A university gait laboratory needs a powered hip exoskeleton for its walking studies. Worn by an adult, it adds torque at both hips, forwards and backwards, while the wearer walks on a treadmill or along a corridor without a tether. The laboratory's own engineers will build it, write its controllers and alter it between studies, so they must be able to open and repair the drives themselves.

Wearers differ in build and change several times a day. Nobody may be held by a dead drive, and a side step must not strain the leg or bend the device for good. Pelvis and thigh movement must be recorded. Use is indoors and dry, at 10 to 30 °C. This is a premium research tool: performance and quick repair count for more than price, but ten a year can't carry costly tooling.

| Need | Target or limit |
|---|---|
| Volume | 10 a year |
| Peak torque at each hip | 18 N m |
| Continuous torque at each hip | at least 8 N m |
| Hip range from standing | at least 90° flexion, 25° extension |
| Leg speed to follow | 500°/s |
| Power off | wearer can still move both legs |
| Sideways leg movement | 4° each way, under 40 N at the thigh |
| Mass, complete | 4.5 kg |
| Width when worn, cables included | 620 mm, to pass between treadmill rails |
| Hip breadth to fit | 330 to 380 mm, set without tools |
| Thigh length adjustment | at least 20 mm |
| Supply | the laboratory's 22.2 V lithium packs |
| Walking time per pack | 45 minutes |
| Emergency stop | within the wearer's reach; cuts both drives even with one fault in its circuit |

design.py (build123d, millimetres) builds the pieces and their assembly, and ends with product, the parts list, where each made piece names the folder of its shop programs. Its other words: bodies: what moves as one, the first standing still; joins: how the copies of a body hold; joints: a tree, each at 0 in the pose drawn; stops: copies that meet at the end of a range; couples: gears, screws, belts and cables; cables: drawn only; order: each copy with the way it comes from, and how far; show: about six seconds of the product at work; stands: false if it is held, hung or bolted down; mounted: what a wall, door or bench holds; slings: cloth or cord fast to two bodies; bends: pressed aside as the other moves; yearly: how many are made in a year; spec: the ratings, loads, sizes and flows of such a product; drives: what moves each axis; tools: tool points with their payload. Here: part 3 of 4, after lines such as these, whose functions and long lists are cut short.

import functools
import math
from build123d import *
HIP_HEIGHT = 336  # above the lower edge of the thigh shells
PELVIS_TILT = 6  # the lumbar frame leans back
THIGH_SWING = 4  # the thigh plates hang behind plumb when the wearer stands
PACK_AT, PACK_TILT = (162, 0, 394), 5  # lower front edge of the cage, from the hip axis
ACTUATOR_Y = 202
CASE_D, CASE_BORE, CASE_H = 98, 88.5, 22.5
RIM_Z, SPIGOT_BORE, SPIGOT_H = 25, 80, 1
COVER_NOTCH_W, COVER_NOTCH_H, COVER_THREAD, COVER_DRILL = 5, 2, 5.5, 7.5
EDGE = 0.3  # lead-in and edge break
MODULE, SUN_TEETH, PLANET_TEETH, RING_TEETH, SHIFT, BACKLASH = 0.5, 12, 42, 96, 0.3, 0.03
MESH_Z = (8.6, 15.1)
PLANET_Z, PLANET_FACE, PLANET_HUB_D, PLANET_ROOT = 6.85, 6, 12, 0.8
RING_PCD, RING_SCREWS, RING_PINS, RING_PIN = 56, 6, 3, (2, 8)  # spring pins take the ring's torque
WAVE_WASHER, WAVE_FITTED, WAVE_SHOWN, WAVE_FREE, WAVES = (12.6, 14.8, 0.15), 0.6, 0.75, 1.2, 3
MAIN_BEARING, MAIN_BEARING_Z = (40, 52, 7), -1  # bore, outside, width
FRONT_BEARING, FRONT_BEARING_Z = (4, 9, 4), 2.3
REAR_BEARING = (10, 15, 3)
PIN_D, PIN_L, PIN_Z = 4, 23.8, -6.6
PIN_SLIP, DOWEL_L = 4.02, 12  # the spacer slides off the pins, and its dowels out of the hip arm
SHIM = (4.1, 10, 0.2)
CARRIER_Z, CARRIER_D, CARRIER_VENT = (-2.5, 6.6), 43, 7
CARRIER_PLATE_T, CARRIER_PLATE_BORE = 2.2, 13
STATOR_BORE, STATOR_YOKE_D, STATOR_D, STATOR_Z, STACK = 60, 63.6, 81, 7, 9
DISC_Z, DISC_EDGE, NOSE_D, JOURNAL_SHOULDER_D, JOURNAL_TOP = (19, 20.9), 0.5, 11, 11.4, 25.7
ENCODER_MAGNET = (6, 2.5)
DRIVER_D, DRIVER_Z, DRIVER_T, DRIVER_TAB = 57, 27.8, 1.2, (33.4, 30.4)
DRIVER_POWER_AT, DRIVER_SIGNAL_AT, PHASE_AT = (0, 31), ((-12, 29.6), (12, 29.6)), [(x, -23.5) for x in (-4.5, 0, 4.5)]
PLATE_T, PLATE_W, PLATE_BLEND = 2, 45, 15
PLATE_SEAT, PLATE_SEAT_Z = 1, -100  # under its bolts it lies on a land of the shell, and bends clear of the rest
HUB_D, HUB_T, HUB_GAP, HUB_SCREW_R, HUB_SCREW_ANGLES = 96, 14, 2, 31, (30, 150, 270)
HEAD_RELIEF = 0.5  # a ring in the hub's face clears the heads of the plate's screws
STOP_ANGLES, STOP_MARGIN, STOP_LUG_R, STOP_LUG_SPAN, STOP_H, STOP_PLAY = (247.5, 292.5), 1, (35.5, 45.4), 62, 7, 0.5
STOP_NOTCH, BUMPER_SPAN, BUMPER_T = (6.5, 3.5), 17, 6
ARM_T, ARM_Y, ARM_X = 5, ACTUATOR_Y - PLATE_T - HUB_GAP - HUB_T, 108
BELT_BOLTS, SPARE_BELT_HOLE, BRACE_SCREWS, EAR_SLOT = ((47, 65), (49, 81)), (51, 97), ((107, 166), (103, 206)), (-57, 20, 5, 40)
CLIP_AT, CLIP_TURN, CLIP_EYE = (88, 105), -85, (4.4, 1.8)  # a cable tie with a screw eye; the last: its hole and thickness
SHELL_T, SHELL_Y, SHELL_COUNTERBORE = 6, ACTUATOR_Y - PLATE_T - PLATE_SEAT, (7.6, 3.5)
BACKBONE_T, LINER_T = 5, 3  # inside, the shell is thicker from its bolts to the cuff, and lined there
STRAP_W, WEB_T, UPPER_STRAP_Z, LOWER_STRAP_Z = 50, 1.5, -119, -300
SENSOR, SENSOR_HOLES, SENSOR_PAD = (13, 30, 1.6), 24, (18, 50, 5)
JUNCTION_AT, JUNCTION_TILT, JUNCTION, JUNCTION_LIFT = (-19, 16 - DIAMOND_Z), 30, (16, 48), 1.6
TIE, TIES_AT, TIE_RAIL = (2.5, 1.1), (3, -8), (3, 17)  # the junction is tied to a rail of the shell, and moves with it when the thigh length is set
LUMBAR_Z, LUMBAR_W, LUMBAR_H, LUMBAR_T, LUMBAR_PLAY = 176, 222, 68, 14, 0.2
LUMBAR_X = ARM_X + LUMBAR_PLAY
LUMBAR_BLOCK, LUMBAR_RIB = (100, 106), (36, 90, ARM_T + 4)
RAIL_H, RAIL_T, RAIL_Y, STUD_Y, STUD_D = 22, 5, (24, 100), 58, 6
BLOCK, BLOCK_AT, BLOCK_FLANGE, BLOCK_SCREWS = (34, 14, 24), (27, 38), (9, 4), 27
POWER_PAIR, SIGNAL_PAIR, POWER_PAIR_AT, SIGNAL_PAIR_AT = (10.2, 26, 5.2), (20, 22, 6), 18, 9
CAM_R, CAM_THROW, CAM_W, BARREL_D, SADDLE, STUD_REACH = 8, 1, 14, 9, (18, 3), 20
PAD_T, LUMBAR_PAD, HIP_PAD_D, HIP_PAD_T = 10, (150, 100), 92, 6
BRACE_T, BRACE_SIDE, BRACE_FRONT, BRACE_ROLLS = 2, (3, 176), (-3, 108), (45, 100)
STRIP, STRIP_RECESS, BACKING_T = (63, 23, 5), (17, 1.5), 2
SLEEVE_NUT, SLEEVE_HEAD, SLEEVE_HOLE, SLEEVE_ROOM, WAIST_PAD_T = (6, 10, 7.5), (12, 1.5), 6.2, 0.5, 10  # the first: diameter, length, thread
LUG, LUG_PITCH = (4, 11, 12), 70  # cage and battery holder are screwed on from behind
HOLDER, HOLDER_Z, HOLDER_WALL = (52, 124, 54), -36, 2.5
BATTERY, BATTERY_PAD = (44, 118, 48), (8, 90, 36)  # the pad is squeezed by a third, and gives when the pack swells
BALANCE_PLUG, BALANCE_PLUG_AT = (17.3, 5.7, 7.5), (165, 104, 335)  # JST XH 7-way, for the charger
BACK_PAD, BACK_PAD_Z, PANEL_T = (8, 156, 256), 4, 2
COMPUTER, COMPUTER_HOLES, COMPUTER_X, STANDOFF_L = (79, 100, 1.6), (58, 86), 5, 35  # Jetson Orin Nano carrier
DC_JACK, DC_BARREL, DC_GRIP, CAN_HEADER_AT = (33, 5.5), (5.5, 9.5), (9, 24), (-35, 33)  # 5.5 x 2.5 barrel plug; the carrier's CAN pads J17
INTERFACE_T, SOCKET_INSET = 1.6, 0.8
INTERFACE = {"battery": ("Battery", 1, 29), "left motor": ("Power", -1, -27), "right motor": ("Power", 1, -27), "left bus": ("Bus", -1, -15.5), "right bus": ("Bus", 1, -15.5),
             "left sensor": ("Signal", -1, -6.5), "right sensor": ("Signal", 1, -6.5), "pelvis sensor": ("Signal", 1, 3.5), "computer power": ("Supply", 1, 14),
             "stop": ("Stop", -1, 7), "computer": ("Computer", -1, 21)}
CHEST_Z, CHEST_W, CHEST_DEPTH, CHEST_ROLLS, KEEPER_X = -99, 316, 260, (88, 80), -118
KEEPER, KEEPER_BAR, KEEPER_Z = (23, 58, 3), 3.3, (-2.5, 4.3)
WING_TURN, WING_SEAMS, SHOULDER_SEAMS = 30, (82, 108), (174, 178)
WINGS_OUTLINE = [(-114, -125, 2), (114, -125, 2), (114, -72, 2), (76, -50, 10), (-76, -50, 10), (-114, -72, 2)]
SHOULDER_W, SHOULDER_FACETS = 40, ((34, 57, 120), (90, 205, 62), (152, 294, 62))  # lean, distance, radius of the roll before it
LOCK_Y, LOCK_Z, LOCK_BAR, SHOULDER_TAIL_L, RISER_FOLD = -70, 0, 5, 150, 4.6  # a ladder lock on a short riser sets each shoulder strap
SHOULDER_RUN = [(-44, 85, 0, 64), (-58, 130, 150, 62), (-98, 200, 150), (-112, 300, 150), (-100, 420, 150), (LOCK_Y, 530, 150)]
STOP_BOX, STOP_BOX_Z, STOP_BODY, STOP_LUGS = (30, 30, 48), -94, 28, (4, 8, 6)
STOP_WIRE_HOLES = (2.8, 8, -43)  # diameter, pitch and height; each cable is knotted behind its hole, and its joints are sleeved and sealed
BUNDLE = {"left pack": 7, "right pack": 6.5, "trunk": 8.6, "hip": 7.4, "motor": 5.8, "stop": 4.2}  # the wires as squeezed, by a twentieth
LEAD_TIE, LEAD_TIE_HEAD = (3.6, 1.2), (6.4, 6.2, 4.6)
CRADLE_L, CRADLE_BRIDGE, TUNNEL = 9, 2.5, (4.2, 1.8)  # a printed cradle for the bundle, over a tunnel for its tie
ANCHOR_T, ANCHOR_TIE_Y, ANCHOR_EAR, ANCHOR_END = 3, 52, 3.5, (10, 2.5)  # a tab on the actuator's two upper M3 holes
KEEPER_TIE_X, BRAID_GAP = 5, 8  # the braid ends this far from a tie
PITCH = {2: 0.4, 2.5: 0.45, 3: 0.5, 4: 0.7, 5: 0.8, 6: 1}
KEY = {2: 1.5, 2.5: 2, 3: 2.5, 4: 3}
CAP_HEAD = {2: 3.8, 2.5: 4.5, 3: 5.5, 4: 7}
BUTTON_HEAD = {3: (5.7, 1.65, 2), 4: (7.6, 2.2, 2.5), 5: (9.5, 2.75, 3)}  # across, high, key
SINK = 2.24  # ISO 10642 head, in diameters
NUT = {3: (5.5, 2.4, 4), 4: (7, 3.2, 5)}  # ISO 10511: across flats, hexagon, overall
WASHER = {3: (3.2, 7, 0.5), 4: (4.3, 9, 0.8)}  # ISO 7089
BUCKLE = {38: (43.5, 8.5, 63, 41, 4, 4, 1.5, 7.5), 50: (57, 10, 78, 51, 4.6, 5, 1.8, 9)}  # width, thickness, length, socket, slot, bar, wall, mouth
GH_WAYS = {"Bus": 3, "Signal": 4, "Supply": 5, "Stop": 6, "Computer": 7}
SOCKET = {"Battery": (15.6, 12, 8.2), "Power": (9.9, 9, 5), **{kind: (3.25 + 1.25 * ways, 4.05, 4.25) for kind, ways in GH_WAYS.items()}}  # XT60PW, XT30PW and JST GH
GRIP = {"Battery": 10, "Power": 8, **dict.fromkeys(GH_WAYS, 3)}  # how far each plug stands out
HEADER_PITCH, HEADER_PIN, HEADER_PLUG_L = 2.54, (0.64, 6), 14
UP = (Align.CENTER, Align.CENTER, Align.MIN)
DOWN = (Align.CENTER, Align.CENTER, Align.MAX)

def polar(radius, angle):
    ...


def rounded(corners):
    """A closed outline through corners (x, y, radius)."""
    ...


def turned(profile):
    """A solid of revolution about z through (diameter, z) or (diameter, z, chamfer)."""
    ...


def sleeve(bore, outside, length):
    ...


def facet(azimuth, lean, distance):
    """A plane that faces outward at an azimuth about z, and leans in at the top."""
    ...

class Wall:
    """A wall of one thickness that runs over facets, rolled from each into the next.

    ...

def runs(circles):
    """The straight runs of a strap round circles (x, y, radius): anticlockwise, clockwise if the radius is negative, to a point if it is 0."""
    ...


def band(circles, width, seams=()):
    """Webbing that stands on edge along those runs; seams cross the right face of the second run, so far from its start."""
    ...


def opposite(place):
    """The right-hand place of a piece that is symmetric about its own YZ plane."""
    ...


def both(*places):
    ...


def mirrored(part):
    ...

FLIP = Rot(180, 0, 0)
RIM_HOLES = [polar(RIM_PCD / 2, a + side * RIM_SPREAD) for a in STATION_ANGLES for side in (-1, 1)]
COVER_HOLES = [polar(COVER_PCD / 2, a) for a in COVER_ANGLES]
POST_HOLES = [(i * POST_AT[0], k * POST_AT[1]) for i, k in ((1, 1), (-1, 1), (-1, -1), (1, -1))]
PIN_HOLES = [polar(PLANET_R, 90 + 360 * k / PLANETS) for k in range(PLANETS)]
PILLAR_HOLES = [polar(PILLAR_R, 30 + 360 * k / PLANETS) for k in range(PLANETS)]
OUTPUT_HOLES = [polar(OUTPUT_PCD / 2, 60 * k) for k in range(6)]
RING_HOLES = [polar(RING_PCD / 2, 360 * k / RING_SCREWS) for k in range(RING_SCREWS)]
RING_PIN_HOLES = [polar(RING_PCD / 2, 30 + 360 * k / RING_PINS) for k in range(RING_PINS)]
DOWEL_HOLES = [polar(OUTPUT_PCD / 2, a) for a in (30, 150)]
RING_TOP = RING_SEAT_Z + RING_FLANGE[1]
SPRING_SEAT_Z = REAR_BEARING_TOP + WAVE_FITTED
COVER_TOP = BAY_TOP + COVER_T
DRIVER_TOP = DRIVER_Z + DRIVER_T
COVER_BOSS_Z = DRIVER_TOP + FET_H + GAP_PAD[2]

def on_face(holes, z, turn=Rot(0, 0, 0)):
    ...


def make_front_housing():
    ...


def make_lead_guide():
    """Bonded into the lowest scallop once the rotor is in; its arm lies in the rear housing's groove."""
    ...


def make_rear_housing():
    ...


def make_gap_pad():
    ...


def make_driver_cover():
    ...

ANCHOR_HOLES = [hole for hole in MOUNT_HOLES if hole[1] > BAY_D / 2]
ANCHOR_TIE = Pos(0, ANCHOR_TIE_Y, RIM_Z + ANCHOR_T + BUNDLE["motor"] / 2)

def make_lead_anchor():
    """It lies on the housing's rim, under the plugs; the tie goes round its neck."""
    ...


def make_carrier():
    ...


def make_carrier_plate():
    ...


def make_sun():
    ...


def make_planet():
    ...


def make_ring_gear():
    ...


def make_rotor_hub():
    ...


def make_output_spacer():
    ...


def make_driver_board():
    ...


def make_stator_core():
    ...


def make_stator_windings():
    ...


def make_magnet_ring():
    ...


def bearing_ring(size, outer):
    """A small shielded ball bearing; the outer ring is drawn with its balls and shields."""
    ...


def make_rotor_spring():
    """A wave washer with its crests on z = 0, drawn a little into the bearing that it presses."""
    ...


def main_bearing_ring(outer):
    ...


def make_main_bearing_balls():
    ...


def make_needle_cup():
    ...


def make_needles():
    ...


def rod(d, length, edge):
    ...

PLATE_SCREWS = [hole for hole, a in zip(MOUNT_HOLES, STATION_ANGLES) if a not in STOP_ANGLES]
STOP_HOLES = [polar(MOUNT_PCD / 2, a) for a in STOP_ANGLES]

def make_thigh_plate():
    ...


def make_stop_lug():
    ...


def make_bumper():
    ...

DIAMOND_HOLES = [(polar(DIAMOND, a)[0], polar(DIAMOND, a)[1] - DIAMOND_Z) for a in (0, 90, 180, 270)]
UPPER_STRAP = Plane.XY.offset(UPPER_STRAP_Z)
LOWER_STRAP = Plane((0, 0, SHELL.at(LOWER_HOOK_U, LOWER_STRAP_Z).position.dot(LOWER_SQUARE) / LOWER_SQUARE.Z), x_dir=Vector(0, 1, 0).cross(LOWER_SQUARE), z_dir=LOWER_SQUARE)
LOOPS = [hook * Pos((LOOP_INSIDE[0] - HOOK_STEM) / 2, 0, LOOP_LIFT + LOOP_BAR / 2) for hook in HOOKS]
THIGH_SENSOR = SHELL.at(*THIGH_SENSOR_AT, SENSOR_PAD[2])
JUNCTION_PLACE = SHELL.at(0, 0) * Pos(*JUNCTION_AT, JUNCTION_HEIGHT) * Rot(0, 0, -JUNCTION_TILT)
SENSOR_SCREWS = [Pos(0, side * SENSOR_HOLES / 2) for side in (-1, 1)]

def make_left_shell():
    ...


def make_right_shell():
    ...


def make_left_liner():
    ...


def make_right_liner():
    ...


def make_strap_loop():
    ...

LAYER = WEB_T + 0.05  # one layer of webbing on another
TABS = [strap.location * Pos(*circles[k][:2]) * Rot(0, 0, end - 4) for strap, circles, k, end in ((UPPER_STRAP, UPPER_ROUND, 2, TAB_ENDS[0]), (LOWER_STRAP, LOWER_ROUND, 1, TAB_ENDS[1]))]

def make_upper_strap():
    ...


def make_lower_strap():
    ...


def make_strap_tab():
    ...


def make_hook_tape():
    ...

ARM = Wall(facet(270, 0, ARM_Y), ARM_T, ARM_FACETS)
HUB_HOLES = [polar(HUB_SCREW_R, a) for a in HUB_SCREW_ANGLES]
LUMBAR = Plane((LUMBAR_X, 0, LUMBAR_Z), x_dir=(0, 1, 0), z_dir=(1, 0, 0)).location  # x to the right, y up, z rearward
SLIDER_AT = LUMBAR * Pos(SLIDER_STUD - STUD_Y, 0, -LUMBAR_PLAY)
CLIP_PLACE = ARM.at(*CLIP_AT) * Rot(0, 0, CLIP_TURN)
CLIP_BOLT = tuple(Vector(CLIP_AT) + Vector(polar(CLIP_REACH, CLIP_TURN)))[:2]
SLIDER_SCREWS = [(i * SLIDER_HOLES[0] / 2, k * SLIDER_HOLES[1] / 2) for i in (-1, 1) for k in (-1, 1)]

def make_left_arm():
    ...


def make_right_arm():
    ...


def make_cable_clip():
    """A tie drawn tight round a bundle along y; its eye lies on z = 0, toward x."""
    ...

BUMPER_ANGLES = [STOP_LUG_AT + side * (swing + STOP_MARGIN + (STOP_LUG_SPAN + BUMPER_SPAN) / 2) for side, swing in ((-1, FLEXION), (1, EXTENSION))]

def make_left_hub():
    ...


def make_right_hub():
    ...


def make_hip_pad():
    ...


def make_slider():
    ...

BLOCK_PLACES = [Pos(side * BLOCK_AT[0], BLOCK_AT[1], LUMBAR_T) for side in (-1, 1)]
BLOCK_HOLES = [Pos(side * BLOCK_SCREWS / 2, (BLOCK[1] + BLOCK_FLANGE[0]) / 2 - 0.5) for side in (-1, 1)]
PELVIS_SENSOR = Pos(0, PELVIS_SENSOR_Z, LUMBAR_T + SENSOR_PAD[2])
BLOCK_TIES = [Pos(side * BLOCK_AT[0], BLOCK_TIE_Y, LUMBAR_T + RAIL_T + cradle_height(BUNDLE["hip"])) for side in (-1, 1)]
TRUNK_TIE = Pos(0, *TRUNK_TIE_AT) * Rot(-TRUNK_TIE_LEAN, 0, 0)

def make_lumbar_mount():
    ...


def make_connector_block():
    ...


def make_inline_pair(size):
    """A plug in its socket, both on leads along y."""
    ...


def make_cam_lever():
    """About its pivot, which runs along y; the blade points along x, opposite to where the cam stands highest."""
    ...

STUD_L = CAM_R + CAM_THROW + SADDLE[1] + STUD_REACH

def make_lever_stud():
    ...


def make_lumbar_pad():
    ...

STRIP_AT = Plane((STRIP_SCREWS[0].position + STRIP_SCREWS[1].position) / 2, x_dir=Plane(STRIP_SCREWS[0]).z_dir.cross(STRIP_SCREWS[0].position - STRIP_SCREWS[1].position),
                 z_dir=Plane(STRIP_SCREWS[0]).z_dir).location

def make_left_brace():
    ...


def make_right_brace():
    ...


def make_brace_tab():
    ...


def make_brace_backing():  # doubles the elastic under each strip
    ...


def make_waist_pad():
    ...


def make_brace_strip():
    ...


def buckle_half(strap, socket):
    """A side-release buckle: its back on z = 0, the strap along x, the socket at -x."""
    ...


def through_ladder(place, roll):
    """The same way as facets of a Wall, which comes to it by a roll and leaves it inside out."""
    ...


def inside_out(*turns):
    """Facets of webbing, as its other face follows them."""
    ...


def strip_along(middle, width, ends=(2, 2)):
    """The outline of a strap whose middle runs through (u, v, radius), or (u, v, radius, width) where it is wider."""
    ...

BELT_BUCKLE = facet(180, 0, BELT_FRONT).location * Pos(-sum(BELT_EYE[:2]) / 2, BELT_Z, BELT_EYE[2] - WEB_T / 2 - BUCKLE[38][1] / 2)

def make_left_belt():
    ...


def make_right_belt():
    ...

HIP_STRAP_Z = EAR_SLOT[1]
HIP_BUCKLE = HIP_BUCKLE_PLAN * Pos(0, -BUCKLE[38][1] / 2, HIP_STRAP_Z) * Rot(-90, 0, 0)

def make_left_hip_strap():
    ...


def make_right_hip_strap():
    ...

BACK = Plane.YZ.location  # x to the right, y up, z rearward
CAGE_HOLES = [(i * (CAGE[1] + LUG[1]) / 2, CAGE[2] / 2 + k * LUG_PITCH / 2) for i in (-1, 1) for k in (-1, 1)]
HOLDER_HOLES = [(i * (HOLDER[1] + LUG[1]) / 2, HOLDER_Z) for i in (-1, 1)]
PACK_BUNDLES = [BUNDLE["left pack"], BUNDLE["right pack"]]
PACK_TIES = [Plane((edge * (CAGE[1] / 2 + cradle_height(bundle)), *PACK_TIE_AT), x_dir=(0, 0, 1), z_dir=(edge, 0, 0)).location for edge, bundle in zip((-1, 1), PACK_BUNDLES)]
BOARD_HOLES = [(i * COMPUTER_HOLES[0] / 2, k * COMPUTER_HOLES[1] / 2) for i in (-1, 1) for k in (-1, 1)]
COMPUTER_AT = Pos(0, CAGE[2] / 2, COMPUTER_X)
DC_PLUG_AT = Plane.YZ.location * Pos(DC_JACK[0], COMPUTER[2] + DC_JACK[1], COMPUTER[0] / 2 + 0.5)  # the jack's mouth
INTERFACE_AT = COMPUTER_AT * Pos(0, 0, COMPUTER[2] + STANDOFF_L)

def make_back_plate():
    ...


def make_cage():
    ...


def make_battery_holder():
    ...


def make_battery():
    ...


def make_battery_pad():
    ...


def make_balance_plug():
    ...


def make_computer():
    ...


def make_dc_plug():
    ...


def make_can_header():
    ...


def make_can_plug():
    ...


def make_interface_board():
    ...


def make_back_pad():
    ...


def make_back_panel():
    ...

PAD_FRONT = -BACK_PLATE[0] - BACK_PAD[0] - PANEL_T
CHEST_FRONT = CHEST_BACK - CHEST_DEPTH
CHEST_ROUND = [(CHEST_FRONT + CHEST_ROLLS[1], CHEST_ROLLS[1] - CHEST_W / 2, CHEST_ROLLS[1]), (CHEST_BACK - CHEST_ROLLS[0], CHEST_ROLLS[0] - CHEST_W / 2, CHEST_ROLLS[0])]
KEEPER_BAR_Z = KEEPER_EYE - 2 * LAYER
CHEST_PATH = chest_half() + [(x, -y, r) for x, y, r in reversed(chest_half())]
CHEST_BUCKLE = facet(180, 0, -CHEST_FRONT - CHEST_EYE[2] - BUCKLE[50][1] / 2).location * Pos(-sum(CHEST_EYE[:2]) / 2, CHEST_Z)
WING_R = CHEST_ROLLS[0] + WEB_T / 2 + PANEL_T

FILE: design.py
WING_REACH = Vector(CHEST_ROUND[1][:2]).dot(Vector(polar(1, -WING_TURN))) + WING_R
WINGS = Wall(facet(0, 0, PAD_FRONT), PANEL_T, *[[(facet(side * WING_TURN, 0, WING_REACH), WING_R)] for side in (-1, 1)])
RISER_X, LOCK_EYE = CHEST_FRONT - WEB_T, (LOCK_BAR + WEB_T) / 2 + 0.05
RISER_PATH = [(RISER_X + 2 * LOCK_EYE, LOCK_Z - 50, 0), (RISER_X + LOCK_EYE, LOCK_Z, LOCK_EYE), (RISER_X + RISER_FOLD, CHEST_Z - STRAP_W / 2, RISER_FOLD),
              (RISER_X + 2 * LOCK_EYE + LAYER, LOCK_Z - 20, 0)]  # a sewn loop, in which the chest belt slides
RISERS = [Pos(0, side * LOCK_Y) * Plane.XZ.location for side in (1, -1)]
LOCKS = [Plane((RISER_X + LOCK_EYE + BUCKLE[38][1] / 2, side * LOCK_Y, LOCK_Z), x_dir=(0, 0, 1), z_dir=(-1, 0, 0)).location for side in (1, -1)]
OVER_SHOULDER = [(facet(0, lean, distance), radius) for lean, distance, radius in SHOULDER_FACETS]
SHOULDER = Wall(facet(0, 0, PAD_FRONT), WEB_T, OVER_SHOULDER + through_ladder(LOCKS[0], 200) + inside_out((OVER_SHOULDER[-1][0].offset(LAYER), 200 + LAYER)))
KEEPER_PLACE = facet(270, 0, CHEST_W / 2).location * Pos(KEEPER_X, CHEST_Z)
KEEPER_RAIL = (KEEPER_Z[1] - KEEPER_Z[0], (KEEPER[1] - STRAP_W - 1) / 2)  # the stop button's cables are tied under the left keeper
KEEPER_TIE = KEEPER_PLACE * Plane((KEEPER_TIE_X, -(KEEPER[1] + BUNDLE["stop"]) / 2, sum(KEEPER_Z) / 2), x_dir=(0, 0, 1), z_dir=(0, -1, 0)).location
STOP_BOX_PLACE = Pos(RISER_X - (WEB_T + STOP_BOX[0]) / 2, LOCK_Y, STOP_BOX_Z + STOP_BOX[2] / 2)


def wing_seams():
    return [[(side * u, v, 0) for v in (WINGS_OUTLINE[0][1] - 1, WINGS_OUTLINE[3][1])] for side in (-1, 1) for u in WING_SEAMS]


def make_harness_wings():
    with BuildPart() as wings:
        add(WINGS.solid(rounded(WINGS_OUTLINE)))
        add([WINGS.seam(*seam) for seam in wing_seams()], mode=Mode.SUBTRACT)
    return wings.part


def make_chest_belt():
    return band(CHEST_PATH, STRAP_W)


def make_belt_keeper():
    """A slide whose middle bar is cranked down; the belt's middle is on z = 0."""
    with BuildPart() as keeper:
        with BuildSketch(Plane.XY.offset(KEEPER_Z[0])):
            RectangleRounded(*KEEPER)
            Rectangle(KEEPER[0] - 2 * KEEPER[2], STRAP_W + 1, mode=Mode.SUBTRACT)
        extrude(amount=KEEPER_Z[1] - KEEPER_Z[0])
        with Locations((0, 0, WEB_T / 2)):
            Box(KEEPER[0], STRAP_W + 1, 5, align=DOWN, mode=Mode.SUBTRACT)
        with Locations((0, 0, KEEPER_BAR_Z)):
            Cylinder(KEEPER_BAR / 2, STRAP_W + 2, rotation=(90, 0, 0))
    return keeper.part


def make_riser():
    return band(RISER_PATH, SHOULDER_W)


def make_ladder_lock():
    """Its back on z = 0 and its sewn bar on x = 0; the other bars are those of a buckle's plug."""
    _, thick, length, long, slot, bar, _, _ = BUCKLE[38]
    base, back = length - long, -LOCK_BAR / 2 - 1
    with BuildPart() as lock:
        with BuildSketch(Plane.XZ):
            Polygon((back, 0.2 * thick), (base * 0.2, 0), (base, 0.3 * thick), (base, 0.7 * thick), (base * 0.2, thick), (back, 0.8 * thick), align=None)
        extrude(amount=SHOULDER_W / 2 + 3.5, both=True)
        for end, wide in ((base - bar, slot), (base - 2 * bar - slot, base)):
            with Locations((end - wide / 2, 0)):
                Box(wide, SHOULDER_W + 1, 3 * thick, mode=Mode.SUBTRACT)
        with Locations((0, 0, thick / 2)):
            Cylinder(LOCK_BAR / 2, SHOULDER_W + 2, rotation=(90, 0, 0))
    return lock.part


def shoulder_outline():
    return strip_along(SHOULDER_RUN + [(LOCK_Y, SHOULDER.wings[0][-2]["start"].Y + SHOULDER_TAIL_L, 0)], SHOULDER_W, (2, 8))


def shoulder_seams():
    return [[(u, v, 0) for u in (SHOULDER_RUN[2][0] - SHOULDER_W / 2, SHOULDER_RUN[0][0])] for v in SHOULDER_SEAMS]


@functools.cache
def make_left_shoulder_strap():
    with BuildPart() as strap:
        add(SHOULDER.solid(shoulder_outline()))
        add([SHOULDER.seam(*seam) for seam in shoulder_seams()], mode=Mode.SUBTRACT)
    return strap.part


def make_right_shoulder_strap():
    return mirrored(make_left_shoulder_strap())


def make_stop_box():
    """Open below, with its top on z = 0; sewn to the harness through two flanges."""
    deep, wide, high = STOP_BOX
    with BuildPart() as box:
        with BuildSketch():
            RectangleRounded(deep, wide, 3)
        extrude(amount=-high)
        with Locations((deep / 2, 0, 0)):
            Box(2, SHOULDER_W, high, align=(Align.MAX, Align.CENTER, Align.MAX))
        with Locations((0, 0, -2)):
            Box(deep - 4, wide - 4, high, align=DOWN, mode=Mode.SUBTRACT)
        Hole(16.4 / 2)
        with Locations(Plane.XZ * Pos(0, STOP_WIRE_HOLES[2], wide / 2)):
            with GridLocations(STOP_WIRE_HOLES[1], 0, 2, 1):
                Cylinder(STOP_WIRE_HOLES[0] / 2, 6, mode=Mode.SUBTRACT)
        with Locations(Plane.YZ * Pos(0, -high / 2, deep / 2)):
            with GridLocations((SHOULDER_W + wide) / 2, 8, 2, 5):
                Cylinder(1, 4, mode=Mode.SUBTRACT)
    return box.part


def make_stop_button():
    with BuildPart() as body:
        add(turned([(0, -STOP_BODY), (14.6, -STOP_BODY), (14.6, -9.5), (16, -9.5), (16, 0), (20, 0), (20, 5, 1), (13.4, 5), (13.4, 0), (0, 0)]))
        with Locations((0, 0, -STOP_BODY)):  # solder lugs of its two contacts
            with GridLocations(*STOP_LUGS[:2], 2, 2):
                Box(2.8, 0.5, STOP_LUGS[2], align=DOWN)
    return body.part


def make_stop_head():
    with BuildPart() as head:
        with Locations((0, 0, 13)):
            Cylinder(15, 14, align=UP)
        fillet(head.edges().group_by(Axis.Z)[-1], 7)
        with Locations((0, 0, 4.2)):
            Cylinder(6.55, 10, align=UP)
    return head.part


# ================================================================ Sensors, plugs and fasteners
def make_sensor():
    with BuildPart() as sensor:
        with BuildSketch():
            RectangleRounded(*SENSOR[:2], 2)
            with Locations(*SENSOR_SCREWS):
                Circle(1.25, mode=Mode.SUBTRACT)
        extrude(amount=SENSOR[2])
        with Locations((0, -4, SENSOR[2])):
            Box(3, 3, 1, align=UP)
        with Locations((0, 4, SENSOR[2])):  # JST SH socket with its plug
            Box(6, 6, 3, align=UP)
    return sensor.part


def make_socket(kind):
    """A keyed right-angle socket that stands on z = 0, with its mouth on y = 0, facing +y."""
    size = SOCKET[kind]
    with BuildPart() as socket:
        Box(*size, align=(Align.CENTER, Align.MAX, Align.MIN))
        with BuildSketch(Plane.XZ):
            add(plug_section(size, 0.6))
        extrude(amount=size[1] - 1, mode=Mode.SUBTRACT)
    return socket.part


def plug_section(size, wall):
    half, high = size[0] / 2 - wall, size[2] - wall
    return rounded([(-half, wall, 0), (half, wall, 0), (half, high - 0.8, 0), (half - 0.8, high, 0), (-half, high, 0)])


def make_plug(kind):
    size, grip = SOCKET[kind], GRIP[kind]
    with BuildPart() as plug:
        with BuildSketch(Plane.XZ):
            add(plug_section(size, 0.58))  # a little tight in its socket
        extrude(amount=size[1] - 1.2)
        with Locations((0, 0, 0.1)):
            Box(size[0], grip, size[2] - 0.2, align=(Align.CENTER, Align.MIN, Align.MIN))
    return plug.part


def make_junction():
    """The sensor cable's inline plug in a braided sleeve, along y."""
    with BuildPart() as junction:
        Cylinder(JUNCTION[0] / 2, JUNCTION[1], rotation=(90, 0, 0))
        fillet(junction.edges().filter_by(GeomType.CIRCLE), 4)
    return junction.part


def make_cable_tie():
    """Drawn tight round the junction and the rail beside it."""
    radius, rail = JUNCTION[0] / 2, -JUNCTION[0] / 2 - TIE_RAIL[0]
    inside = rounded([(rail, -radius, 0), (radius, -radius, radius - 0.05), (radius, radius, radius - 0.05), (-0.55 * radius, radius, radius), (rail, 0, 0)])
    with BuildPart() as tie:
        with BuildSketch(Plane.XZ):
            add(inside)
            offset(amount=TIE[1])
            with Locations((rail, -2.5)):
                Rectangle(4.5, 5, align=(Align.MAX, Align.CENTER))
            add(inside, mode=Mode.SUBTRACT)
        extrude(amount=TIE[0] / 2, both=True)
    return tie.part


def lead_tie(bundle, bar=None):
    """Drawn tight round a bundle along y, and round the bar (width, thickness) that it lies on: a cradle's bridge, if none is given."""
    radius, (wide, thick) = bundle / 2, bar or (bundle, CRADLE_BRIDGE)
    (_, touch, _), = runs([(wide / 2, -radius, 0), (0, 0, radius)])
    half = [(wide / 2, -radius - thick), (wide / 2, -radius), (touch.X, touch.Y)]
    with BuildSketch() as inside:
        Circle(radius)
        Polygon(*half, *[(-x, z) for x, z in reversed(half)], align=None)
    with BuildPart() as tie:
        with BuildSketch(Plane.XZ):
            add(inside.sketch)
            offset(amount=LEAD_TIE[1])
            add(inside.sketch, mode=Mode.SUBTRACT)
        extrude(amount=LEAD_TIE[0] / 2, both=True)
        with Locations((0, 0, radius + LEAD_TIE[1] / 4)):
            Box(*LEAD_TIE_HEAD, align=UP)
    return tie.part


def screw(head, d, length, top, key):
    """A screw from its head's outline (diameter, z), with a hexagon socket."""
    with BuildPart() as part:
        add(turned([(0, -length), (d, -length, 0.12 * d), *head, (0, top)]))
        with BuildSketch(Plane.XY.offset(top)):
            RegularPolygon(key / 2, 6, major_radius=False)
        extrude(amount=-0.42 * d, mode=Mode.SUBTRACT)
    return part.part


def cap_screw(d, length):
    return screw([(d, 0), (CAP_HEAD[d], 0), (CAP_HEAD[d], d, 0.1 * d)], d, length, d, KEY[d])


def sunk_screw(d, length):
    return screw([(d, -(SINK - 1) * d / 2), (SINK * d, 0)], d, length, 0, KEY[d] - 0.5 if d > 2 else 1.3)


def button_screw(d, length):
    across, high, key = BUTTON_HEAD[d]
    return screw([(d, 0), (across, 0), (across, 0.15 * high), (0.85 * across, 0.55 * high), (0.5 * across, high)], d, length, high, key)


def make_tapping_screw():
    with BuildPart() as part:
        add(turned([(0, -6.5), (0.4, -6.5), (2.2, -4.75), (2.2, 0), (4.2, 0), (4.2, 1.8, 0.7), (0, 1.8)]))
        with Locations((0, 0, 1.8)):
            Box(2.2, 0.5, 1.6, mode=Mode.SUBTRACT)
            Box(0.5, 2.2, 1.6, mode=Mode.SUBTRACT)
    return part.part


def lock_nut(d):
    flats, high, overall = NUT[d]
    with BuildPart() as part:
        with BuildSketch():
            RegularPolygon(flats / 2, 6, major_radius=False)
        extrude(amount=high)
        add(turned([(d, 0), (flats, 0), (1.2 * flats, 0.06 * flats), (1.2 * flats, high - 0.06 * flats), (flats, high), (d, high)]), mode=Mode.INTERSECT)
        add(turned([(d, high), (0.94 * flats, high), (0.94 * flats, overall, 0.07 * flats), (d, overall)]))
    return part.part


def make_sleeve_nut():
    (d, length, thread_l), (head_d, head_t) = SLEEVE_NUT, SLEEVE_HEAD
    with BuildPart() as nut:
        add(turned([(0, thread_l - length), (4, thread_l - length), (4, -length), (d, -length, EDGE), (d, 0), (head_d, 0), (head_d, head_t), (0, head_t)]))
        fillet(nut.edges().group_by(Axis.Z)[-1], 0.6 * head_t)
        with BuildSketch(Plane.XY.offset(head_t)):
            RegularPolygon(KEY[4] / 2, 6, major_radius=False)
        extrude(amount=-KEY[4], mode=Mode.SUBTRACT)
    return nut.part


def insert(d, length):
    return turned([(d, -length), (d + 1, -length), (d + 1, 0), (d, 0)])


def make_standoff():
    with BuildPart() as standoff:
        with BuildSketch():
            RegularPolygon(2.5, 6, major_radius=False)
        extrude(amount=STANDOFF_L)
        Cylinder(1.25, 6, align=DOWN)
        with Locations((0, 0, STANDOFF_L)):
            Cylinder(1.25, 7, align=DOWN, mode=Mode.SUBTRACT)
    return standoff.part


# ================================================================ Places
HIP = Pos(0, 0, HIP_HEIGHT)
PELVIS = HIP * Rot(0, PELVIS_TILT, 0)
THIGH = HIP * Rot(0, -THIGH_SWING, 0)
PACK = HIP * Pos(PACK_AT) * Rot(0, PACK_TILT, 0)
CASES = both(THIGH * facet(270, 0, ACTUATOR_Y).location)  # the housings turn with the thighs
OUTPUTS = both(PELVIS * facet(270, 0, ACTUATOR_Y).location)  # the carriers stand with the hip arms
PIVOT = PELVIS * Pos(LUMBAR_X + LUMBAR_T + RAIL_T + SADDLE[1] + CAM_R + CAM_THROW, 0, LUMBAR_Z)
PIVOTS = [PIVOT * Pos(0, side * STUD_Y, 0) for side in (-1, 1)]
JUNCTIONS = both(THIGH * JUNCTION_PLACE)
SENSORS = [*both(THIGH * THIGH_SENSOR), PELVIS * LUMBAR * PELVIS_SENSOR]
BLOCKS = [PELVIS * LUMBAR * place for place in BLOCK_PLACES]
BALANCE_PLUG_PLACE = HIP * Pos(BALANCE_PLUG_AT) * Rot(40, 0, 0)


def each(frames, *places):
    return [frame * place for frame in frames for place in places or [Pos()]]


def turned_over(*places):
    """Left and right places of a piece that is symmetric about its own XY plane."""
    return [*places, *(opposite(place) * Rot(0, 180, 0) for place in places)]


def on_edge(side, y):
    """A socket's mouth on the interface board."""
    return Pos(side * (COMPUTER[0] / 2 - SOCKET_INSET), y, INTERFACE_T) * Rot(0, 0, -90 * side)


def edge_place(side, y):
    return PACK * BACK * INTERFACE_AT * on_edge(side, y)


ON_DRIVERS = {"Power": each(CASES, Pos(*DRIVER_POWER_AT, DRIVER_TOP)), "Bus": each(CASES, Pos(*DRIVER_SIGNAL_AT[0], DRIVER_TOP))}
PLUGS = {socket: ON_DRIVERS.get(socket, []) + [edge_place(*place) for kind, *place in INTERFACE.values() if kind == socket] for socket in SOCKET}
CAN_HEADER = PACK * BACK * COMPUTER_AT * Pos(*CAN_HEADER_AT, COMPUTER[2] + HEADER_PITCH)
DC_PLUG = PACK * BACK * COMPUTER_AT * DC_PLUG_AT
# How far each ring gear stands turned from where its planets mesh squarely; planets and rotor have rolled on with it
RING_TURNS = [side * (THIGH_SWING + PELVIS_TILT) - 180 / RING_TEETH for side in (1, -1)]
PLANET_PLACES = [output * Pos(x, y, PLANET_Z) * Rot(0, 0, math.degrees(math.atan2(y, x)) + (180 + turn * RING_TEETH) / PLANET_TEETH)
                 for output, turn in zip(OUTPUTS, RING_TURNS) for x, y in PIN_HOLES]
ROTORS = [output * Rot(0, 0, -turn * RING_TEETH / SUN_TEETH) for output, turn in zip(OUTPUTS, RING_TURNS)]
INSIDE_ARM = lambda holes, hollow=0: both(*[PELVIS * ARM.at(u, v, -ARM_T - hollow) * FLIP for u, v in holes])
ON_ARM = lambda holes, out: both(*[PELVIS * ARM.at(u, v, out) for u, v in holes])
STRIP_SEAT = BACKING_T + BRACE_T + STRIP[2] - STRIP_RECESS[1]
SHELL_SEAT = SHELL_COUNTERBORE[1] - PLATE_T - PLATE_SEAT - SHELL_T - BACKBONE_T
BATTERY_X = HOLDER[0] - HOLDER_WALL - BATTERY[0]

if __name__ == "__main__":
    def copies(piece, places):
        return [place * piece for place in places]

    assembly = Compound(children=[
        PELVIS * LUMBAR * make_lumbar_mount(),  # Lumbar mount-1
        PELVIS * LUMBAR * Pos(0, 0, -LUMBAR_RIB[2] - PAD_T) * make_lumbar_pad(),  # Lumbar pad-1
        *copies(make_connector_block(), BLOCKS),  # Connector block
        *copies(insert(3, 4), each(BLOCKS, *BLOCK_HOLES)),  # Block insert
        *copies(cap_screw(3, 8), each(each(BLOCKS, *BLOCK_HOLES), Pos(0, 0, BLOCK_FLANGE[1]))),  # Block screw
        *copies(make_inline_pair(POWER_PAIR), each(BLOCKS, Pos(0, 0, POWER_PAIR_AT))),  # Power coupling
        *copies(make_inline_pair(SIGNAL_PAIR), each(BLOCKS, Pos(0, 0, SIGNAL_PAIR_AT))),  # Signal coupling
        PELVIS * LUMBAR * TRUNK_TIE * lead_tie(BUNDLE["trunk"]),  # Trunk tie-1
        *copies(lead_tie(BUNDLE["hip"]), each([PELVIS * LUMBAR], *BLOCK_TIES)),  # Block tie
        *copies(make_sensor(), SENSORS),  # Inertial sensor
        *copies(make_tapping_screw(), each(each(SENSORS, *SENSOR_SCREWS), Pos(0, 0, SENSOR[2]))),  # Sensor screw
        *copies(make_slider(), [PELVIS * SLIDER_AT, opposite(PELVIS * SLIDER_AT) * Rot(0, 0, 180)]),  # Slider
        *copies(button_screw(5, 12), both(*each([PELVIS * SLIDER_AT], *on_face(SLIDER_SCREWS, -ARM_T, FLIP)))),  # Slider screw
        *copies(make_cam_lever(), PIVOTS),  # Cam lever
        *copies(make_lever_stud(), PIVOTS),  # Lever stud
        *copies(sleeve(STUD_D + 0.3, *SADDLE), each(PIVOTS, Pos(-CAM_R - CAM_THROW, 0, 0) * Rot(0, -90, 0))),  # Lever washer
        PELVIS * make_left_arm(),  # Left hip arm-1
        PELVIS * make_right_arm(),  # Right hip arm-1
        PELVIS * make_left_hub(),  # Left hub-1
        PELVIS * make_right_hub(),  # Right hub-1
        *copies(insert(4, 6), each(ON_ARM(HUB_HOLES, 0), FLIP)),  # Hub insert
        *copies(button_screw(4, 12), INSIDE_ARM(HUB_HOLES)),  # Hub screw

        *copies(make_bumper(), both(*[PELVIS * ARM.at(0, 0, HUB_T - HEAD_RELIEF - BUMPER_T) * Rot(0, 0, a - 90) for a in BUMPER_ANGLES])),  # Bumper
        *copies(make_hip_pad(), ON_ARM([(0, 0)], -ARM_T - HIP_PAD_T)),  # Hip pad
        *copies(rod(PIN_D, DOWEL_L, 0.4), ON_ARM(DOWEL_HOLES, -ARM_T)),  # Arm dowel
        *copies(make_output_spacer(), OUTPUTS),  # Output spacer
        *copies(sleeve(*WASHER[4]), INSIDE_ARM(OUTPUT_HOLES)),  # Output washer
        *copies(button_screw(4, 30), INSIDE_ARM(OUTPUT_HOLES, WASHER[4][2])),  # Output screw
        *copies(make_carrier(), OUTPUTS),  # Carrier
        *copies(make_carrier_plate(), each(OUTPUTS, Pos(0, 0, MESH_Z[1]))),  # Carrier plate
        *copies(sunk_screw(2.5, 8), each(OUTPUTS, *on_face(PILLAR_HOLES, MESH_Z[1] + CARRIER_PLATE_T))),  # Carrier screw
        *copies(rod(PIN_D, PIN_L, 0.3), each(OUTPUTS, *on_face(PIN_HOLES, PIN_Z))),  # Planet pin
        *copies(sleeve(*SHIM), each(OUTPUTS, *on_face(PIN_HOLES, CARRIER_Z[1]))),  # Front shim
        *copies(sleeve(*SHIM), each(OUTPUTS, *on_face(PIN_HOLES, MESH_Z[1] - SHIM[2]))),  # Rear shim
        *copies(make_planet(), PLANET_PLACES),  # Planet
        *copies(make_needle_cup(), PLANET_PLACES),  # Needle cup
        *copies(make_needles(), PLANET_PLACES),  # Needles
        *copies(make_sun(), ROTORS),  # Sun
        *copies(make_rotor_hub(), ROTORS),  # Rotor hub
        *copies(make_magnet_ring(), ROTORS),  # Rotor magnet ring
        *copies(rod(*ENCODER_MAGNET, 0.15), each(OUTPUTS, Pos(0, 0, JOURNAL_TOP - ENCODER_MAGNET[1]))),  # Encoder magnet
        *copies(bearing_ring(FRONT_BEARING, False), each(OUTPUTS, Pos(0, 0, FRONT_BEARING_Z))),  # Front bearing inner
        *copies(bearing_ring(FRONT_BEARING, True), each(OUTPUTS, Pos(0, 0, FRONT_BEARING_Z))),  # Front bearing outer
        *copies(bearing_ring(REAR_BEARING, False), each(OUTPUTS, Pos(0, 0, CASE_H))),  # Rear bearing inner
        *copies(bearing_ring(REAR_BEARING, True), each(OUTPUTS, Pos(0, 0, CASE_H))),  # Rear bearing outer
        *copies(make_rotor_spring(), each(CASES, Pos(0, 0, SPRING_SEAT_Z))),  # Rotor spring
        *copies(main_bearing_ring(False), each(OUTPUTS, Pos(0, 0, MAIN_BEARING_Z))),  # Output bearing inner
        *copies(main_bearing_ring(True), each(OUTPUTS, Pos(0, 0, MAIN_BEARING_Z))),  # Output bearing outer
        *copies(make_main_bearing_balls(), each(OUTPUTS, Pos(0, 0, MAIN_BEARING_Z))),  # Output bearing balls
        *copies(make_ring_gear(), CASES),  # Ring gear
        *copies(sunk_screw(2, 6), each(CASES, *on_face(RING_HOLES, RING_TOP))),  # Ring screw
        *copies(rod(*RING_PIN, EDGE), each(CASES, *on_face(RING_PIN_HOLES, RING_TOP - RING_PIN[1]))),  # Ring pin
        *copies(make_front_housing(), CASES),  # Front housing
        *copies(make_stator_core(), each(CASES, Pos(0, 0, STATOR_Z))),  # Stator core
        *copies(make_stator_windings(), each(CASES, Pos(0, 0, STATOR_Z))),  # Stator windings
        *copies(make_lead_guide(), CASES),  # Lead guide
        *copies(make_rear_housing(), CASES),  # Rear housing
        *copies(sunk_screw(2, 6), each(CASES, *on_face(RIM_HOLES, RIM_Z))),  # Rim screw
        *copies(make_driver_board(), each(CASES, Pos(0, 0, DRIVER_Z))),  # Driver board
        *copies(cap_screw(2, 5), each(CASES, *on_face(POST_HOLES, DRIVER_TOP))),  # Driver screw
        *copies(make_driver_cover(), CASES),  # Driver cover
        *copies(make_gap_pad(), each(CASES, Pos(0, 0, COVER_BOSS_Z))),  # Gap pad
        *copies(cap_screw(2, 5), each(CASES, *on_face(COVER_HOLES, COVER_TOP - COVER_NOTCH_H))),  # Cover screw
        *copies(make_socket("Battery"), PLUGS["Battery"]),  # Battery socket
        *copies(make_plug("Battery"), PLUGS["Battery"]),  # Battery plug
        *copies(make_socket("Power"), PLUGS["Power"]),  # Power socket
        *copies(make_plug("Power"), PLUGS["Power"]),  # Power plug
        *copies(make_socket("Bus"), PLUGS["Bus"]),  # Bus socket
        *copies(make_plug("Bus"), PLUGS["Bus"]),  # Bus plug
        *copies(make_socket("Signal"), PLUGS["Signal"]),  # Signal socket
        *copies(make_plug("Signal"), PLUGS["Signal"]),  # Signal plug
        *copies(make_socket("Supply"), PLUGS["Supply"]),  # Supply socket
        *copies(make_plug("Supply"), PLUGS["Supply"]),  # Supply plug
        *copies(make_socket("Stop"), PLUGS["Stop"]),  # Stop socket
        *copies(make_plug("Stop"), PLUGS["Stop"]),  # Stop plug
        *copies(make_socket("Computer"), PLUGS["Computer"]),  # Computer socket
        *copies(make_plug("Computer"), PLUGS["Computer"]),  # Computer plug
        *copies(make_socket("Signal"), each(CASES, Pos(*DRIVER_SIGNAL_AT[1], DRIVER_TOP))),  # Service socket
        *copies(make_lead_anchor(), each(CASES, Pos(0, 0, RIM_Z))),  # Lead anchor
        *copies(button_screw(3, 6), each(CASES, *on_face(ANCHOR_HOLES, RIM_Z + ANCHOR_T))),  # Anchor screw
        *copies(lead_tie(BUNDLE["motor"], (BUNDLE["motor"], ANCHOR_T)), each(CASES, ANCHOR_TIE)),  # Anchor tie
        *copies(make_thigh_plate(), each(CASES, Pos(0, 0, -PLATE_T))),  # Thigh plate
        *copies(button_screw(3, 6), each(CASES, *on_face(PLATE_SCREWS, -PLATE_T, FLIP))),  # Plate screw
        *copies(make_stop_lug(), each(CASES, Pos(0, 0, -PLATE_T) * FLIP)),  # Stop lug
        *copies(cap_screw(3, 10), each(CASES, *on_face(STOP_HOLES, STOP_NOTCH[1] - STOP_H - PLATE_T, FLIP))),  # Stop screw
        THIGH * make_left_shell(),  # Left thigh shell-1
        THIGH * make_right_shell(),  # Right thigh shell-1
        *copies(sleeve(*WASHER[3]), each(CASES, *on_face(DIAMOND_HOLES, SHELL_SEAT, FLIP))),  # Shell washer
        *copies(button_screw(3, 16), each(CASES, *on_face(DIAMOND_HOLES, SHELL_SEAT - WASHER[3][2], FLIP))),  # Shell screw
        *copies(lock_nut(3), each(CASES, *on_face(DIAMOND_HOLES, 0))),  # Shell nut
        THIGH * make_left_liner(),  # Left liner-1
        THIGH * make_right_liner(),  # Right liner-1
        *copies(make_strap_loop(), both(*each([THIGH], *LOOPS))),  # Strap loop
        *copies(make_upper_strap(), turned_over(THIGH * UPPER_STRAP.location)),  # Upper thigh strap
        *copies(make_lower_strap(), turned_over(THIGH * LOWER_STRAP.location)),  # Lower thigh strap
        *copies(make_strap_tab(), turned_over(*each([THIGH], *TABS))),  # Strap tab
        *copies(make_hook_tape(), turned_over(*each([THIGH], *TABS))),  # Hook tape
        *copies(make_junction(), JUNCTIONS),  # Sensor junction
        *copies(make_cable_tie(), [JUNCTIONS[k] * Pos(0, TIES_AT[0]) * Rot(0, 0, 180 * k) for k in (0, 1)]),  # Upper cable tie
        *copies(make_cable_tie(), [JUNCTIONS[k] * Pos(0, TIES_AT[1]) * Rot(0, 0, 180 * k) for k in (0, 1)]),  # Lower cable tie
        PELVIS * make_left_brace(),  # Left waist brace-1
        PELVIS * make_right_brace(),  # Right waist brace-1
        PELVIS * make_brace_tab(),  # Brace tab-1
        *copies(make_brace_backing(), both(PELVIS * STRIP_AT)),  # Brace backing
        *copies(make_brace_strip(), both(PELVIS * STRIP_AT * Pos(0, 0, BACKING_T + BRACE_T))),  # Brace strip
        *copies(cap_screw(4, 8), ON_ARM(BRACE_SCREWS, STRIP_SEAT)),  # Brace screw
        *copies(make_sleeve_nut(), INSIDE_ARM(BRACE_SCREWS)),  # Brace nut
        *copies(make_waist_pad(), both(PELVIS * STRIP_AT * Pos(0, 0, -ARM_T - WAIST_PAD_T))),  # Waist pad
        PELVIS * make_left_belt(),  # Left pelvis belt-1
        PELVIS * make_right_belt(),  # Right pelvis belt-1
        *copies(button_screw(4, 16), INSIDE_ARM(BELT_BOLTS, 0.15)),  # Belt screw
        *copies(sleeve(*WASHER[4]), ON_ARM(BELT_BOLTS, WEB_T)),  # Belt washer
        *copies(lock_nut(4), ON_ARM(BELT_BOLTS, WEB_T + WASHER[4][2])),  # Belt nut
        *copies(make_cable_clip(), [PELVIS * CLIP_PLACE, opposite(PELVIS * CLIP_PLACE) * Rot(0, 0, 180)]),  # Cable clip
        *copies(button_screw(4, 16), INSIDE_ARM([CLIP_BOLT])),  # Clip screw
        *copies(lock_nut(4), ON_ARM([CLIP_BOLT], CLIP_EYE[1])),  # Clip nut
        PELVIS * Pos(0, 0, HIP_STRAP_Z) * make_left_hip_strap(),  # Left hip strap-1
        PELVIS * Pos(0, 0, HIP_STRAP_Z) * make_right_hip_strap(),  # Right hip strap-1
        *copies(buckle_half(38, True), each([PELVIS], BELT_BUCKLE, HIP_BUCKLE)),  # Buckle socket
        *copies(buckle_half(38, False), each([PELVIS], BELT_BUCKLE, HIP_BUCKLE)),  # Buckle plug
        PACK * BACK * make_back_plate(),  # Back plate-1
        PACK * BACK * Pos(0, BACK_PAD_Z, PAD_FRONT + PANEL_T) * make_back_pad(),  # Back pad-1
        PACK * BACK * Pos(0, BACK_PAD_Z, PAD_FRONT) * make_back_panel(),  # Back panel-1
        PACK * BACK * make_cage(),  # Cage-1
        *copies(insert(3, 4), each([PACK * BACK], *on_face(CAGE_HOLES, 0))),  # Cage insert
        *copies(cap_screw(3, 8), each([PACK * BACK], *on_face(CAGE_HOLES, LUG[0]))),  # Cage screw
        PACK * BACK * PACK_TIES[0] * lead_tie(PACK_BUNDLES[0]),  # Left pack tie-1
        PACK * BACK * PACK_TIES[1] * lead_tie(PACK_BUNDLES[1]),  # Right pack tie-1
        PACK * BACK * make_battery_holder(),  # Battery holder-1
        PACK * BACK * Pos(0, HOLDER_Z) * make_battery_pad(),  # Battery pad-1
        PACK * BACK * Pos(0, HOLDER_Z, BATTERY_X) * make_battery(),  # Battery-1
        BALANCE_PLUG_PLACE * make_balance_plug(),  # Balance plug-1
        *copies(insert(3, 4), each([PACK * BACK], *on_face(HOLDER_HOLES, 0))),  # Holder insert
        *copies(cap_screw(3, 8), each([PACK * BACK], *on_face(HOLDER_HOLES, LUG[0]))),  # Holder screw
        PACK * BACK * COMPUTER_AT * make_computer(),  # Computer-1
        CAN_HEADER * make_can_header(),  # CAN header-1
        CAN_HEADER * make_can_plug(),  # CAN plug-1
        DC_PLUG * make_dc_plug(),  # DC plug-1
        *copies(insert(2.5, 4), each([PACK * BACK * COMPUTER_AT], *on_face(BOARD_HOLES, 0))),  # Computer insert
        *copies(make_standoff(), each([PACK * BACK * COMPUTER_AT], *on_face(BOARD_HOLES, COMPUTER[2]))),  # Standoff
        PACK * BACK * INTERFACE_AT * make_interface_board(),  # Interface board-1
        *copies(cap_screw(2.5, 6), each([PACK * BACK * INTERFACE_AT], *on_face(BOARD_HOLES, INTERFACE_T))),  # Board screw
        PACK * make_harness_wings(),  # Harness wings-1
        PACK * Pos(0, 0, CHEST_Z) * make_chest_belt(),  # Chest belt-1
        *copies(make_belt_keeper(), both(PACK * KEEPER_PLACE)),  # Belt keeper
        PACK * KEEPER_TIE * lead_tie(BUNDLE["stop"], KEEPER_RAIL),  # Keeper tie-1
        PACK * CHEST_BUCKLE * buckle_half(50, True),  # Chest buckle socket-1
        PACK * CHEST_BUCKLE * buckle_half(50, False),  # Chest buckle plug-1
        PACK * make_left_shoulder_strap(),  # Left shoulder strap-1
        PACK * make_right_shoulder_strap(),  # Right shoulder strap-1
        *copies(make_ladder_lock(), each([PACK], *LOCKS)),  # Ladder lock
        *copies(make_riser(), each([PACK], *RISERS)),  # Riser
        PACK * STOP_BOX_PLACE * make_stop_box(),  # Stop box-1
        PACK * STOP_BOX_PLACE * make_stop_button(),  # Stop button-1
        PACK * STOP_BOX_PLACE * make_stop_head(),  # Stop button head-1
        PACK * STOP_BOX_PLACE * Pos(0, 0, -6) * sleeve(16, 20, 4),  # Stop button nut-1
    ])


# ================================================================ Product
SIDES = ("left", "right")


def point(place, *at):
    return [round(c, 3) for c in (place * Pos(*at or (0, 0, 0))).position]


def way(place, *along):
    return [round(c, 5) for c in ((place * Pos(*along)).position - place.position).normalized()]


def numbered(name, first, last):
    return [f"{name}-{n}" for n in range(first, last + 1)]


def made(material, finish, **more):
    return dict(material=material, finish=finish, **more)


def bought(name, finish=None, material=None, grams=None, **more):
    return {key: value for key, value in dict(bought=name, finish=finish, material=material, grams=grams, **more).items() if value is not None}


def thread(male, d, start, end, pitch=None):
    return {"male": male, "d": d, "pitch": pitch or PITCH[d], "from": list(start), "to": list(end)}


ALLOY, NYLON, BLACK_STEEL = ("aluminium 6061-T6", "#2c2c2e anodised aluminium"), ("PA12", "#2b2b2b plastic"), "blackened steel"
BRIGHT, WEBBING, FOAM = ("aluminium 7075-T6", "aluminium"), ("fabric", "black fabric"), ("foam", "black foam")
MADE = {
    "Front housing": made(*ALLOY), "Rear housing": made(*ALLOY), "Driver cover": made(*ALLOY), "Output spacer": made(*ALLOY),
    "Carrier": made(*BRIGHT), "Carrier plate": made(*BRIGHT), "Rotor hub": made(*BRIGHT), "Slider": made("aluminium 6061-T6", "aluminium"), "Stop lug": made("aluminium 6061-T6", "aluminium"),
    "Sun": made("case-hardening steel 16MnCr5", "steel"), "Planet": made("case-hardening steel 16MnCr5", "steel"), "Ring gear": made("alloy steel 42CrMo4", "steel"),
    "Driver board": made("FR4", "green"), "Interface board": made("FR4", "green"),
    "Thigh plate": made("spring steel", "#2c2c2e paint"), "Left hip arm": made(BRIGHT[0], ALLOY[1]), "Right hip arm": made(BRIGHT[0], ALLOY[1]),
    **{name: made(*NYLON) for name in ("Lumbar mount", "Connector block", "Left hub", "Right hub", "Left thigh shell", "Right thigh shell", "Brace strip", "Back plate", "Cage",
                                       "Battery holder", "Stop box", "Lead guide", "Lead anchor")},
    **{name: made(*FOAM) for name in ("Lumbar pad", "Hip pad", "Waist pad", "Battery pad", "Back pad", "Left liner", "Right liner")},
    **{name: made(*WEBBING) for name in ("Upper thigh strap", "Lower thigh strap", "Left waist brace", "Right waist brace", "Left pelvis belt", "Right pelvis belt", "Hook tape",
                                         "Left hip strap", "Right hip strap", "Back panel", "Chest belt", "Left shoulder strap", "Right shoulder strap", "Riser", "Harness wings", "Brace tab")},
    "Strap tab": made("rubber", "#3a3a3a rubber"), "Brace backing": made("rubber", "black rubber"), "Bumper": made("rubber", "black rubber"),
}
for name, piece in MADE.items():
    piece["folder"] = name.lower().replace(" ", "_")

STATOR = "frameless outrunner stator 81 x 9, 36 slots, 89 rpm/V, 1.125 N m rated, 2.25 N m peak, wound"
OUTPUT_BEARING, NEEDLES = "thin-section ball bearing 40 x 52 x 7, 61808-ZZ", "needle bearing HK0408"
LEVER, STOP_BUTTON = f"cam clamping lever with stud M6 x {STUD_REACH} under its washer", "emergency stop button 16 mm, latching, 2 NC 30 V 1 A"
BELT_BUCKLES, CHEST_BUCKLES = "side-release buckle 38 mm", "side-release buckle 50 mm"
BOUGHT = {
    "Stator core": bought(STATOR, "steel", "electrical steel M270-35A", 77), "Stator windings": bought(STATOR, "copper", "copper", 67),
    "Rotor magnet ring": bought("frameless outrunner rotor 87 x 13.7, 42 magnets", "steel", "mild steel S235", 61),
    "Output bearing inner": bought(OUTPUT_BEARING, "steel", "bearing steel 100Cr6", 13), "Output bearing outer": bought(OUTPUT_BEARING, "steel", "bearing steel 100Cr6", 15),
    "Output bearing balls": bought(OUTPUT_BEARING, "steel", "bearing steel 100Cr6", 4),
    "Front bearing inner": bought("BEARING 684"), "Front bearing outer": bought("BEARING 684"),
    "Rear bearing inner": bought("ball bearing 10 x 15 x 3, 6700", "steel", "bearing steel 100Cr6", 0.6), "Rear bearing outer": bought("ball bearing 10 x 15 x 3, 6700", "steel", "bearing steel 100Cr6", 0.8),
    "Rotor spring": bought(f"wave spring washer {WAVE_WASHER[0]} x {WAVE_WASHER[1]} x {WAVE_WASHER[2]}, free height {WAVE_FREE}, 7 N at {WAVE_FITTED}", "steel", "spring steel", 0.06, flexible=True),
    "Needle cup": bought(NEEDLES, "steel", "bearing steel 100Cr6", 0.9), "Needles": bought(NEEDLES, "steel", "bearing steel 100Cr6", 0.7),
    "Planet pin": bought("hardened needle roller pin 4 x 23.8, DIN 5402, grade G2, sort 0/-0.002", "steel", "bearing steel 100Cr6", 2.3),
    "Arm dowel": bought("hardened dowel pin 4 m6 x 12, steel, ISO 8734", "steel", "bearing steel 100Cr6", 1.2),
    "Front shim": bought("hardened shim washer 4 x 10 x 0.2", "steel", "spring steel", 0.1), "Rear shim": bought("hardened shim washer 4 x 10 x 0.2", "steel", "spring steel", 0.1),
    "Encoder magnet": bought("MAGNET 6x2.5"),  # the diametrically magnetised kind
    "Ring pin": bought("slotted spring pin ISO 8752 2 x 8, heavy duty, 2.82 kN", "steel", "spring steel", 0.13),
    "Gap pad": bought("thermal gap pad 30 x 6 x 1.5, 6 W/m K, self-adhesive", "grey rubber", "silicone", 0.8),  # drawn squeezed to 1
    "Cam lever": bought(LEVER, "black paint", "aluminium A380", 22),
    "Lever stud": bought(LEVER, "steel", "stainless steel 303", 12, threads=[thread(True, STUD_D, (-STUD_L, 0, 0), (14 - STUD_L, 0, 0))]),
    "Lever washer": bought("thrust washer 6.3 x 18 x 3", "black plastic", "acetal (POM)", 0.9),
    "Strap loop": bought("webbing loop 50 mm", "black plastic", "acetal (POM)", 3.5), "Belt keeper": bought("webbing slide 50 mm", "black plastic", "acetal (POM)", 5),
    "Ladder lock": bought("ladder lock 40 mm", "black plastic", "acetal (POM)", 4),
    "Buckle socket": bought(BELT_BUCKLES, "black plastic", "acetal (POM)", 6.4), "Buckle plug": bought(BELT_BUCKLES, "black plastic", "acetal (POM)", 5.6),
    "Chest buckle socket": bought(CHEST_BUCKLES, "black plastic", "acetal (POM)", 13), "Chest buckle plug": bought(CHEST_BUCKLES, "black plastic", "acetal (POM)", 11),
    "Computer": bought("Jetson Orin Nano developer kit 9 to 20 V 15 W, with heat sink and fan", "#1c1c1c plastic", "FR4", 175),
    "Battery": bought("lithium polymer battery pack 6S 22.2 V 3300 mAh 30C, with protection board and thermistor", "#20242c plastic", "PVC", 480),
    "Balance plug": bought("JST XH 7-way plug 3 A", "white plastic", "PA6", 0.5),
    "Cable clip": bought("black cable tie 3.6 x 150 with an M4 screw eye, lying flat", "black plastic", "PA6", 0.6),
    **{f"{name} tie": bought("black cable tie 3.6 x 140, drawn round wires and a bar", "black plastic", "PA6", 0.4) for name in ("Left pack", "Right pack", "Trunk", "Block", "Anchor", "Keeper")},
    "Inertial sensor": bought("6-axis inertial sensor board, I2C, 3.3 V 4 mA", "#c9c9c4 plastic", "FR4", 1.5),
    "Power socket": bought("XT30PW socket 15 A, 30 A peak", "#d9a520 plastic", "PA6", 1), "Power plug": bought("XT30U plug 15 A, 30 A peak", "#d9a520 plastic", "PA6", 0.8),
    "Battery socket": bought("XT60PW socket 30 A, 60 A peak", "#d9a520 plastic", "PA6", 3.5), "Battery plug": bought("XT60 plug 30 A, 60 A peak", "#d9a520 plastic", "PA6", 3.3),
    **{f"{kind} {half}": bought(f"JST GH {ways}-way {half} 1 A", "white plastic", "PA6", grams) for kind, ways in GH_WAYS.items() for half, grams in (("socket", 0.2), ("plug", 0.1))},
    "Service socket": bought("JST GH 4-way socket 1 A", "white plastic", "PA6", 0.2),
    "CAN header": bought("4-way pin header, 2.54 pitch, 3 A", "black plastic", "PA6", 0.3), "CAN plug": bought("4-way jumper plug, 2.54 pitch, 3 A", "black plastic", "PA6", 0.4),
    "DC plug": bought("barrel plug 5.5 x 2.5, 5 A, with moulded grip", "black plastic", "PVC", 4),
    "Power coupling": bought("XT30U inline connector pair 15 A, 30 A peak", "#d9a520 plastic", "PA6", 2),
    "Signal coupling": bought("JST XH 7-way inline connector pair 3 A", "white plastic", "PA6", 2),
    "Sensor junction": bought("4-way inline connector in a braided sleeve", "black fabric", "PA6", 7),
    **{name: bought("cable tie 2.5 x 100", "black plastic", "PA6", 0.3) for name in ("Upper cable tie", "Lower cable tie")},
    "Stop button": bought(STOP_BUTTON, "yellow plastic", "PA6", 12, threads=[thread(True, 16, (0, 0, -9.5), (0, 0, 0), 1)]), "Stop button head": bought(STOP_BUTTON, "red plastic", "PA6", 6),
    "Stop button nut": bought("locking ring M16 x 1", "black plastic", "PA6", 0.6, threads=[thread(False, 16, (0, 0, 0), (0, 0, 4), 1)]),
    "Standoff": bought("hexagon standoff M2.5 x 35, male and female", "brass", "brass C360", 6,
                       threads=[thread(True, 2.5, (0, 0, -6), (0, 0, 0)), thread(False, 2.5, (0, 0, STANDOFF_L - 7), (0, 0, STANDOFF_L))]),
    "Brace nut": bought("sleeve nut M4 x 10, flat head 12, hexagon socket 3, steel", BLACK_STEEL, "mild steel S235", 2.8,
                        threads=[thread(False, 4, (0, 0, -SLEEVE_NUT[1]), (0, 0, SLEEVE_NUT[2] - SLEEVE_NUT[1]))]),
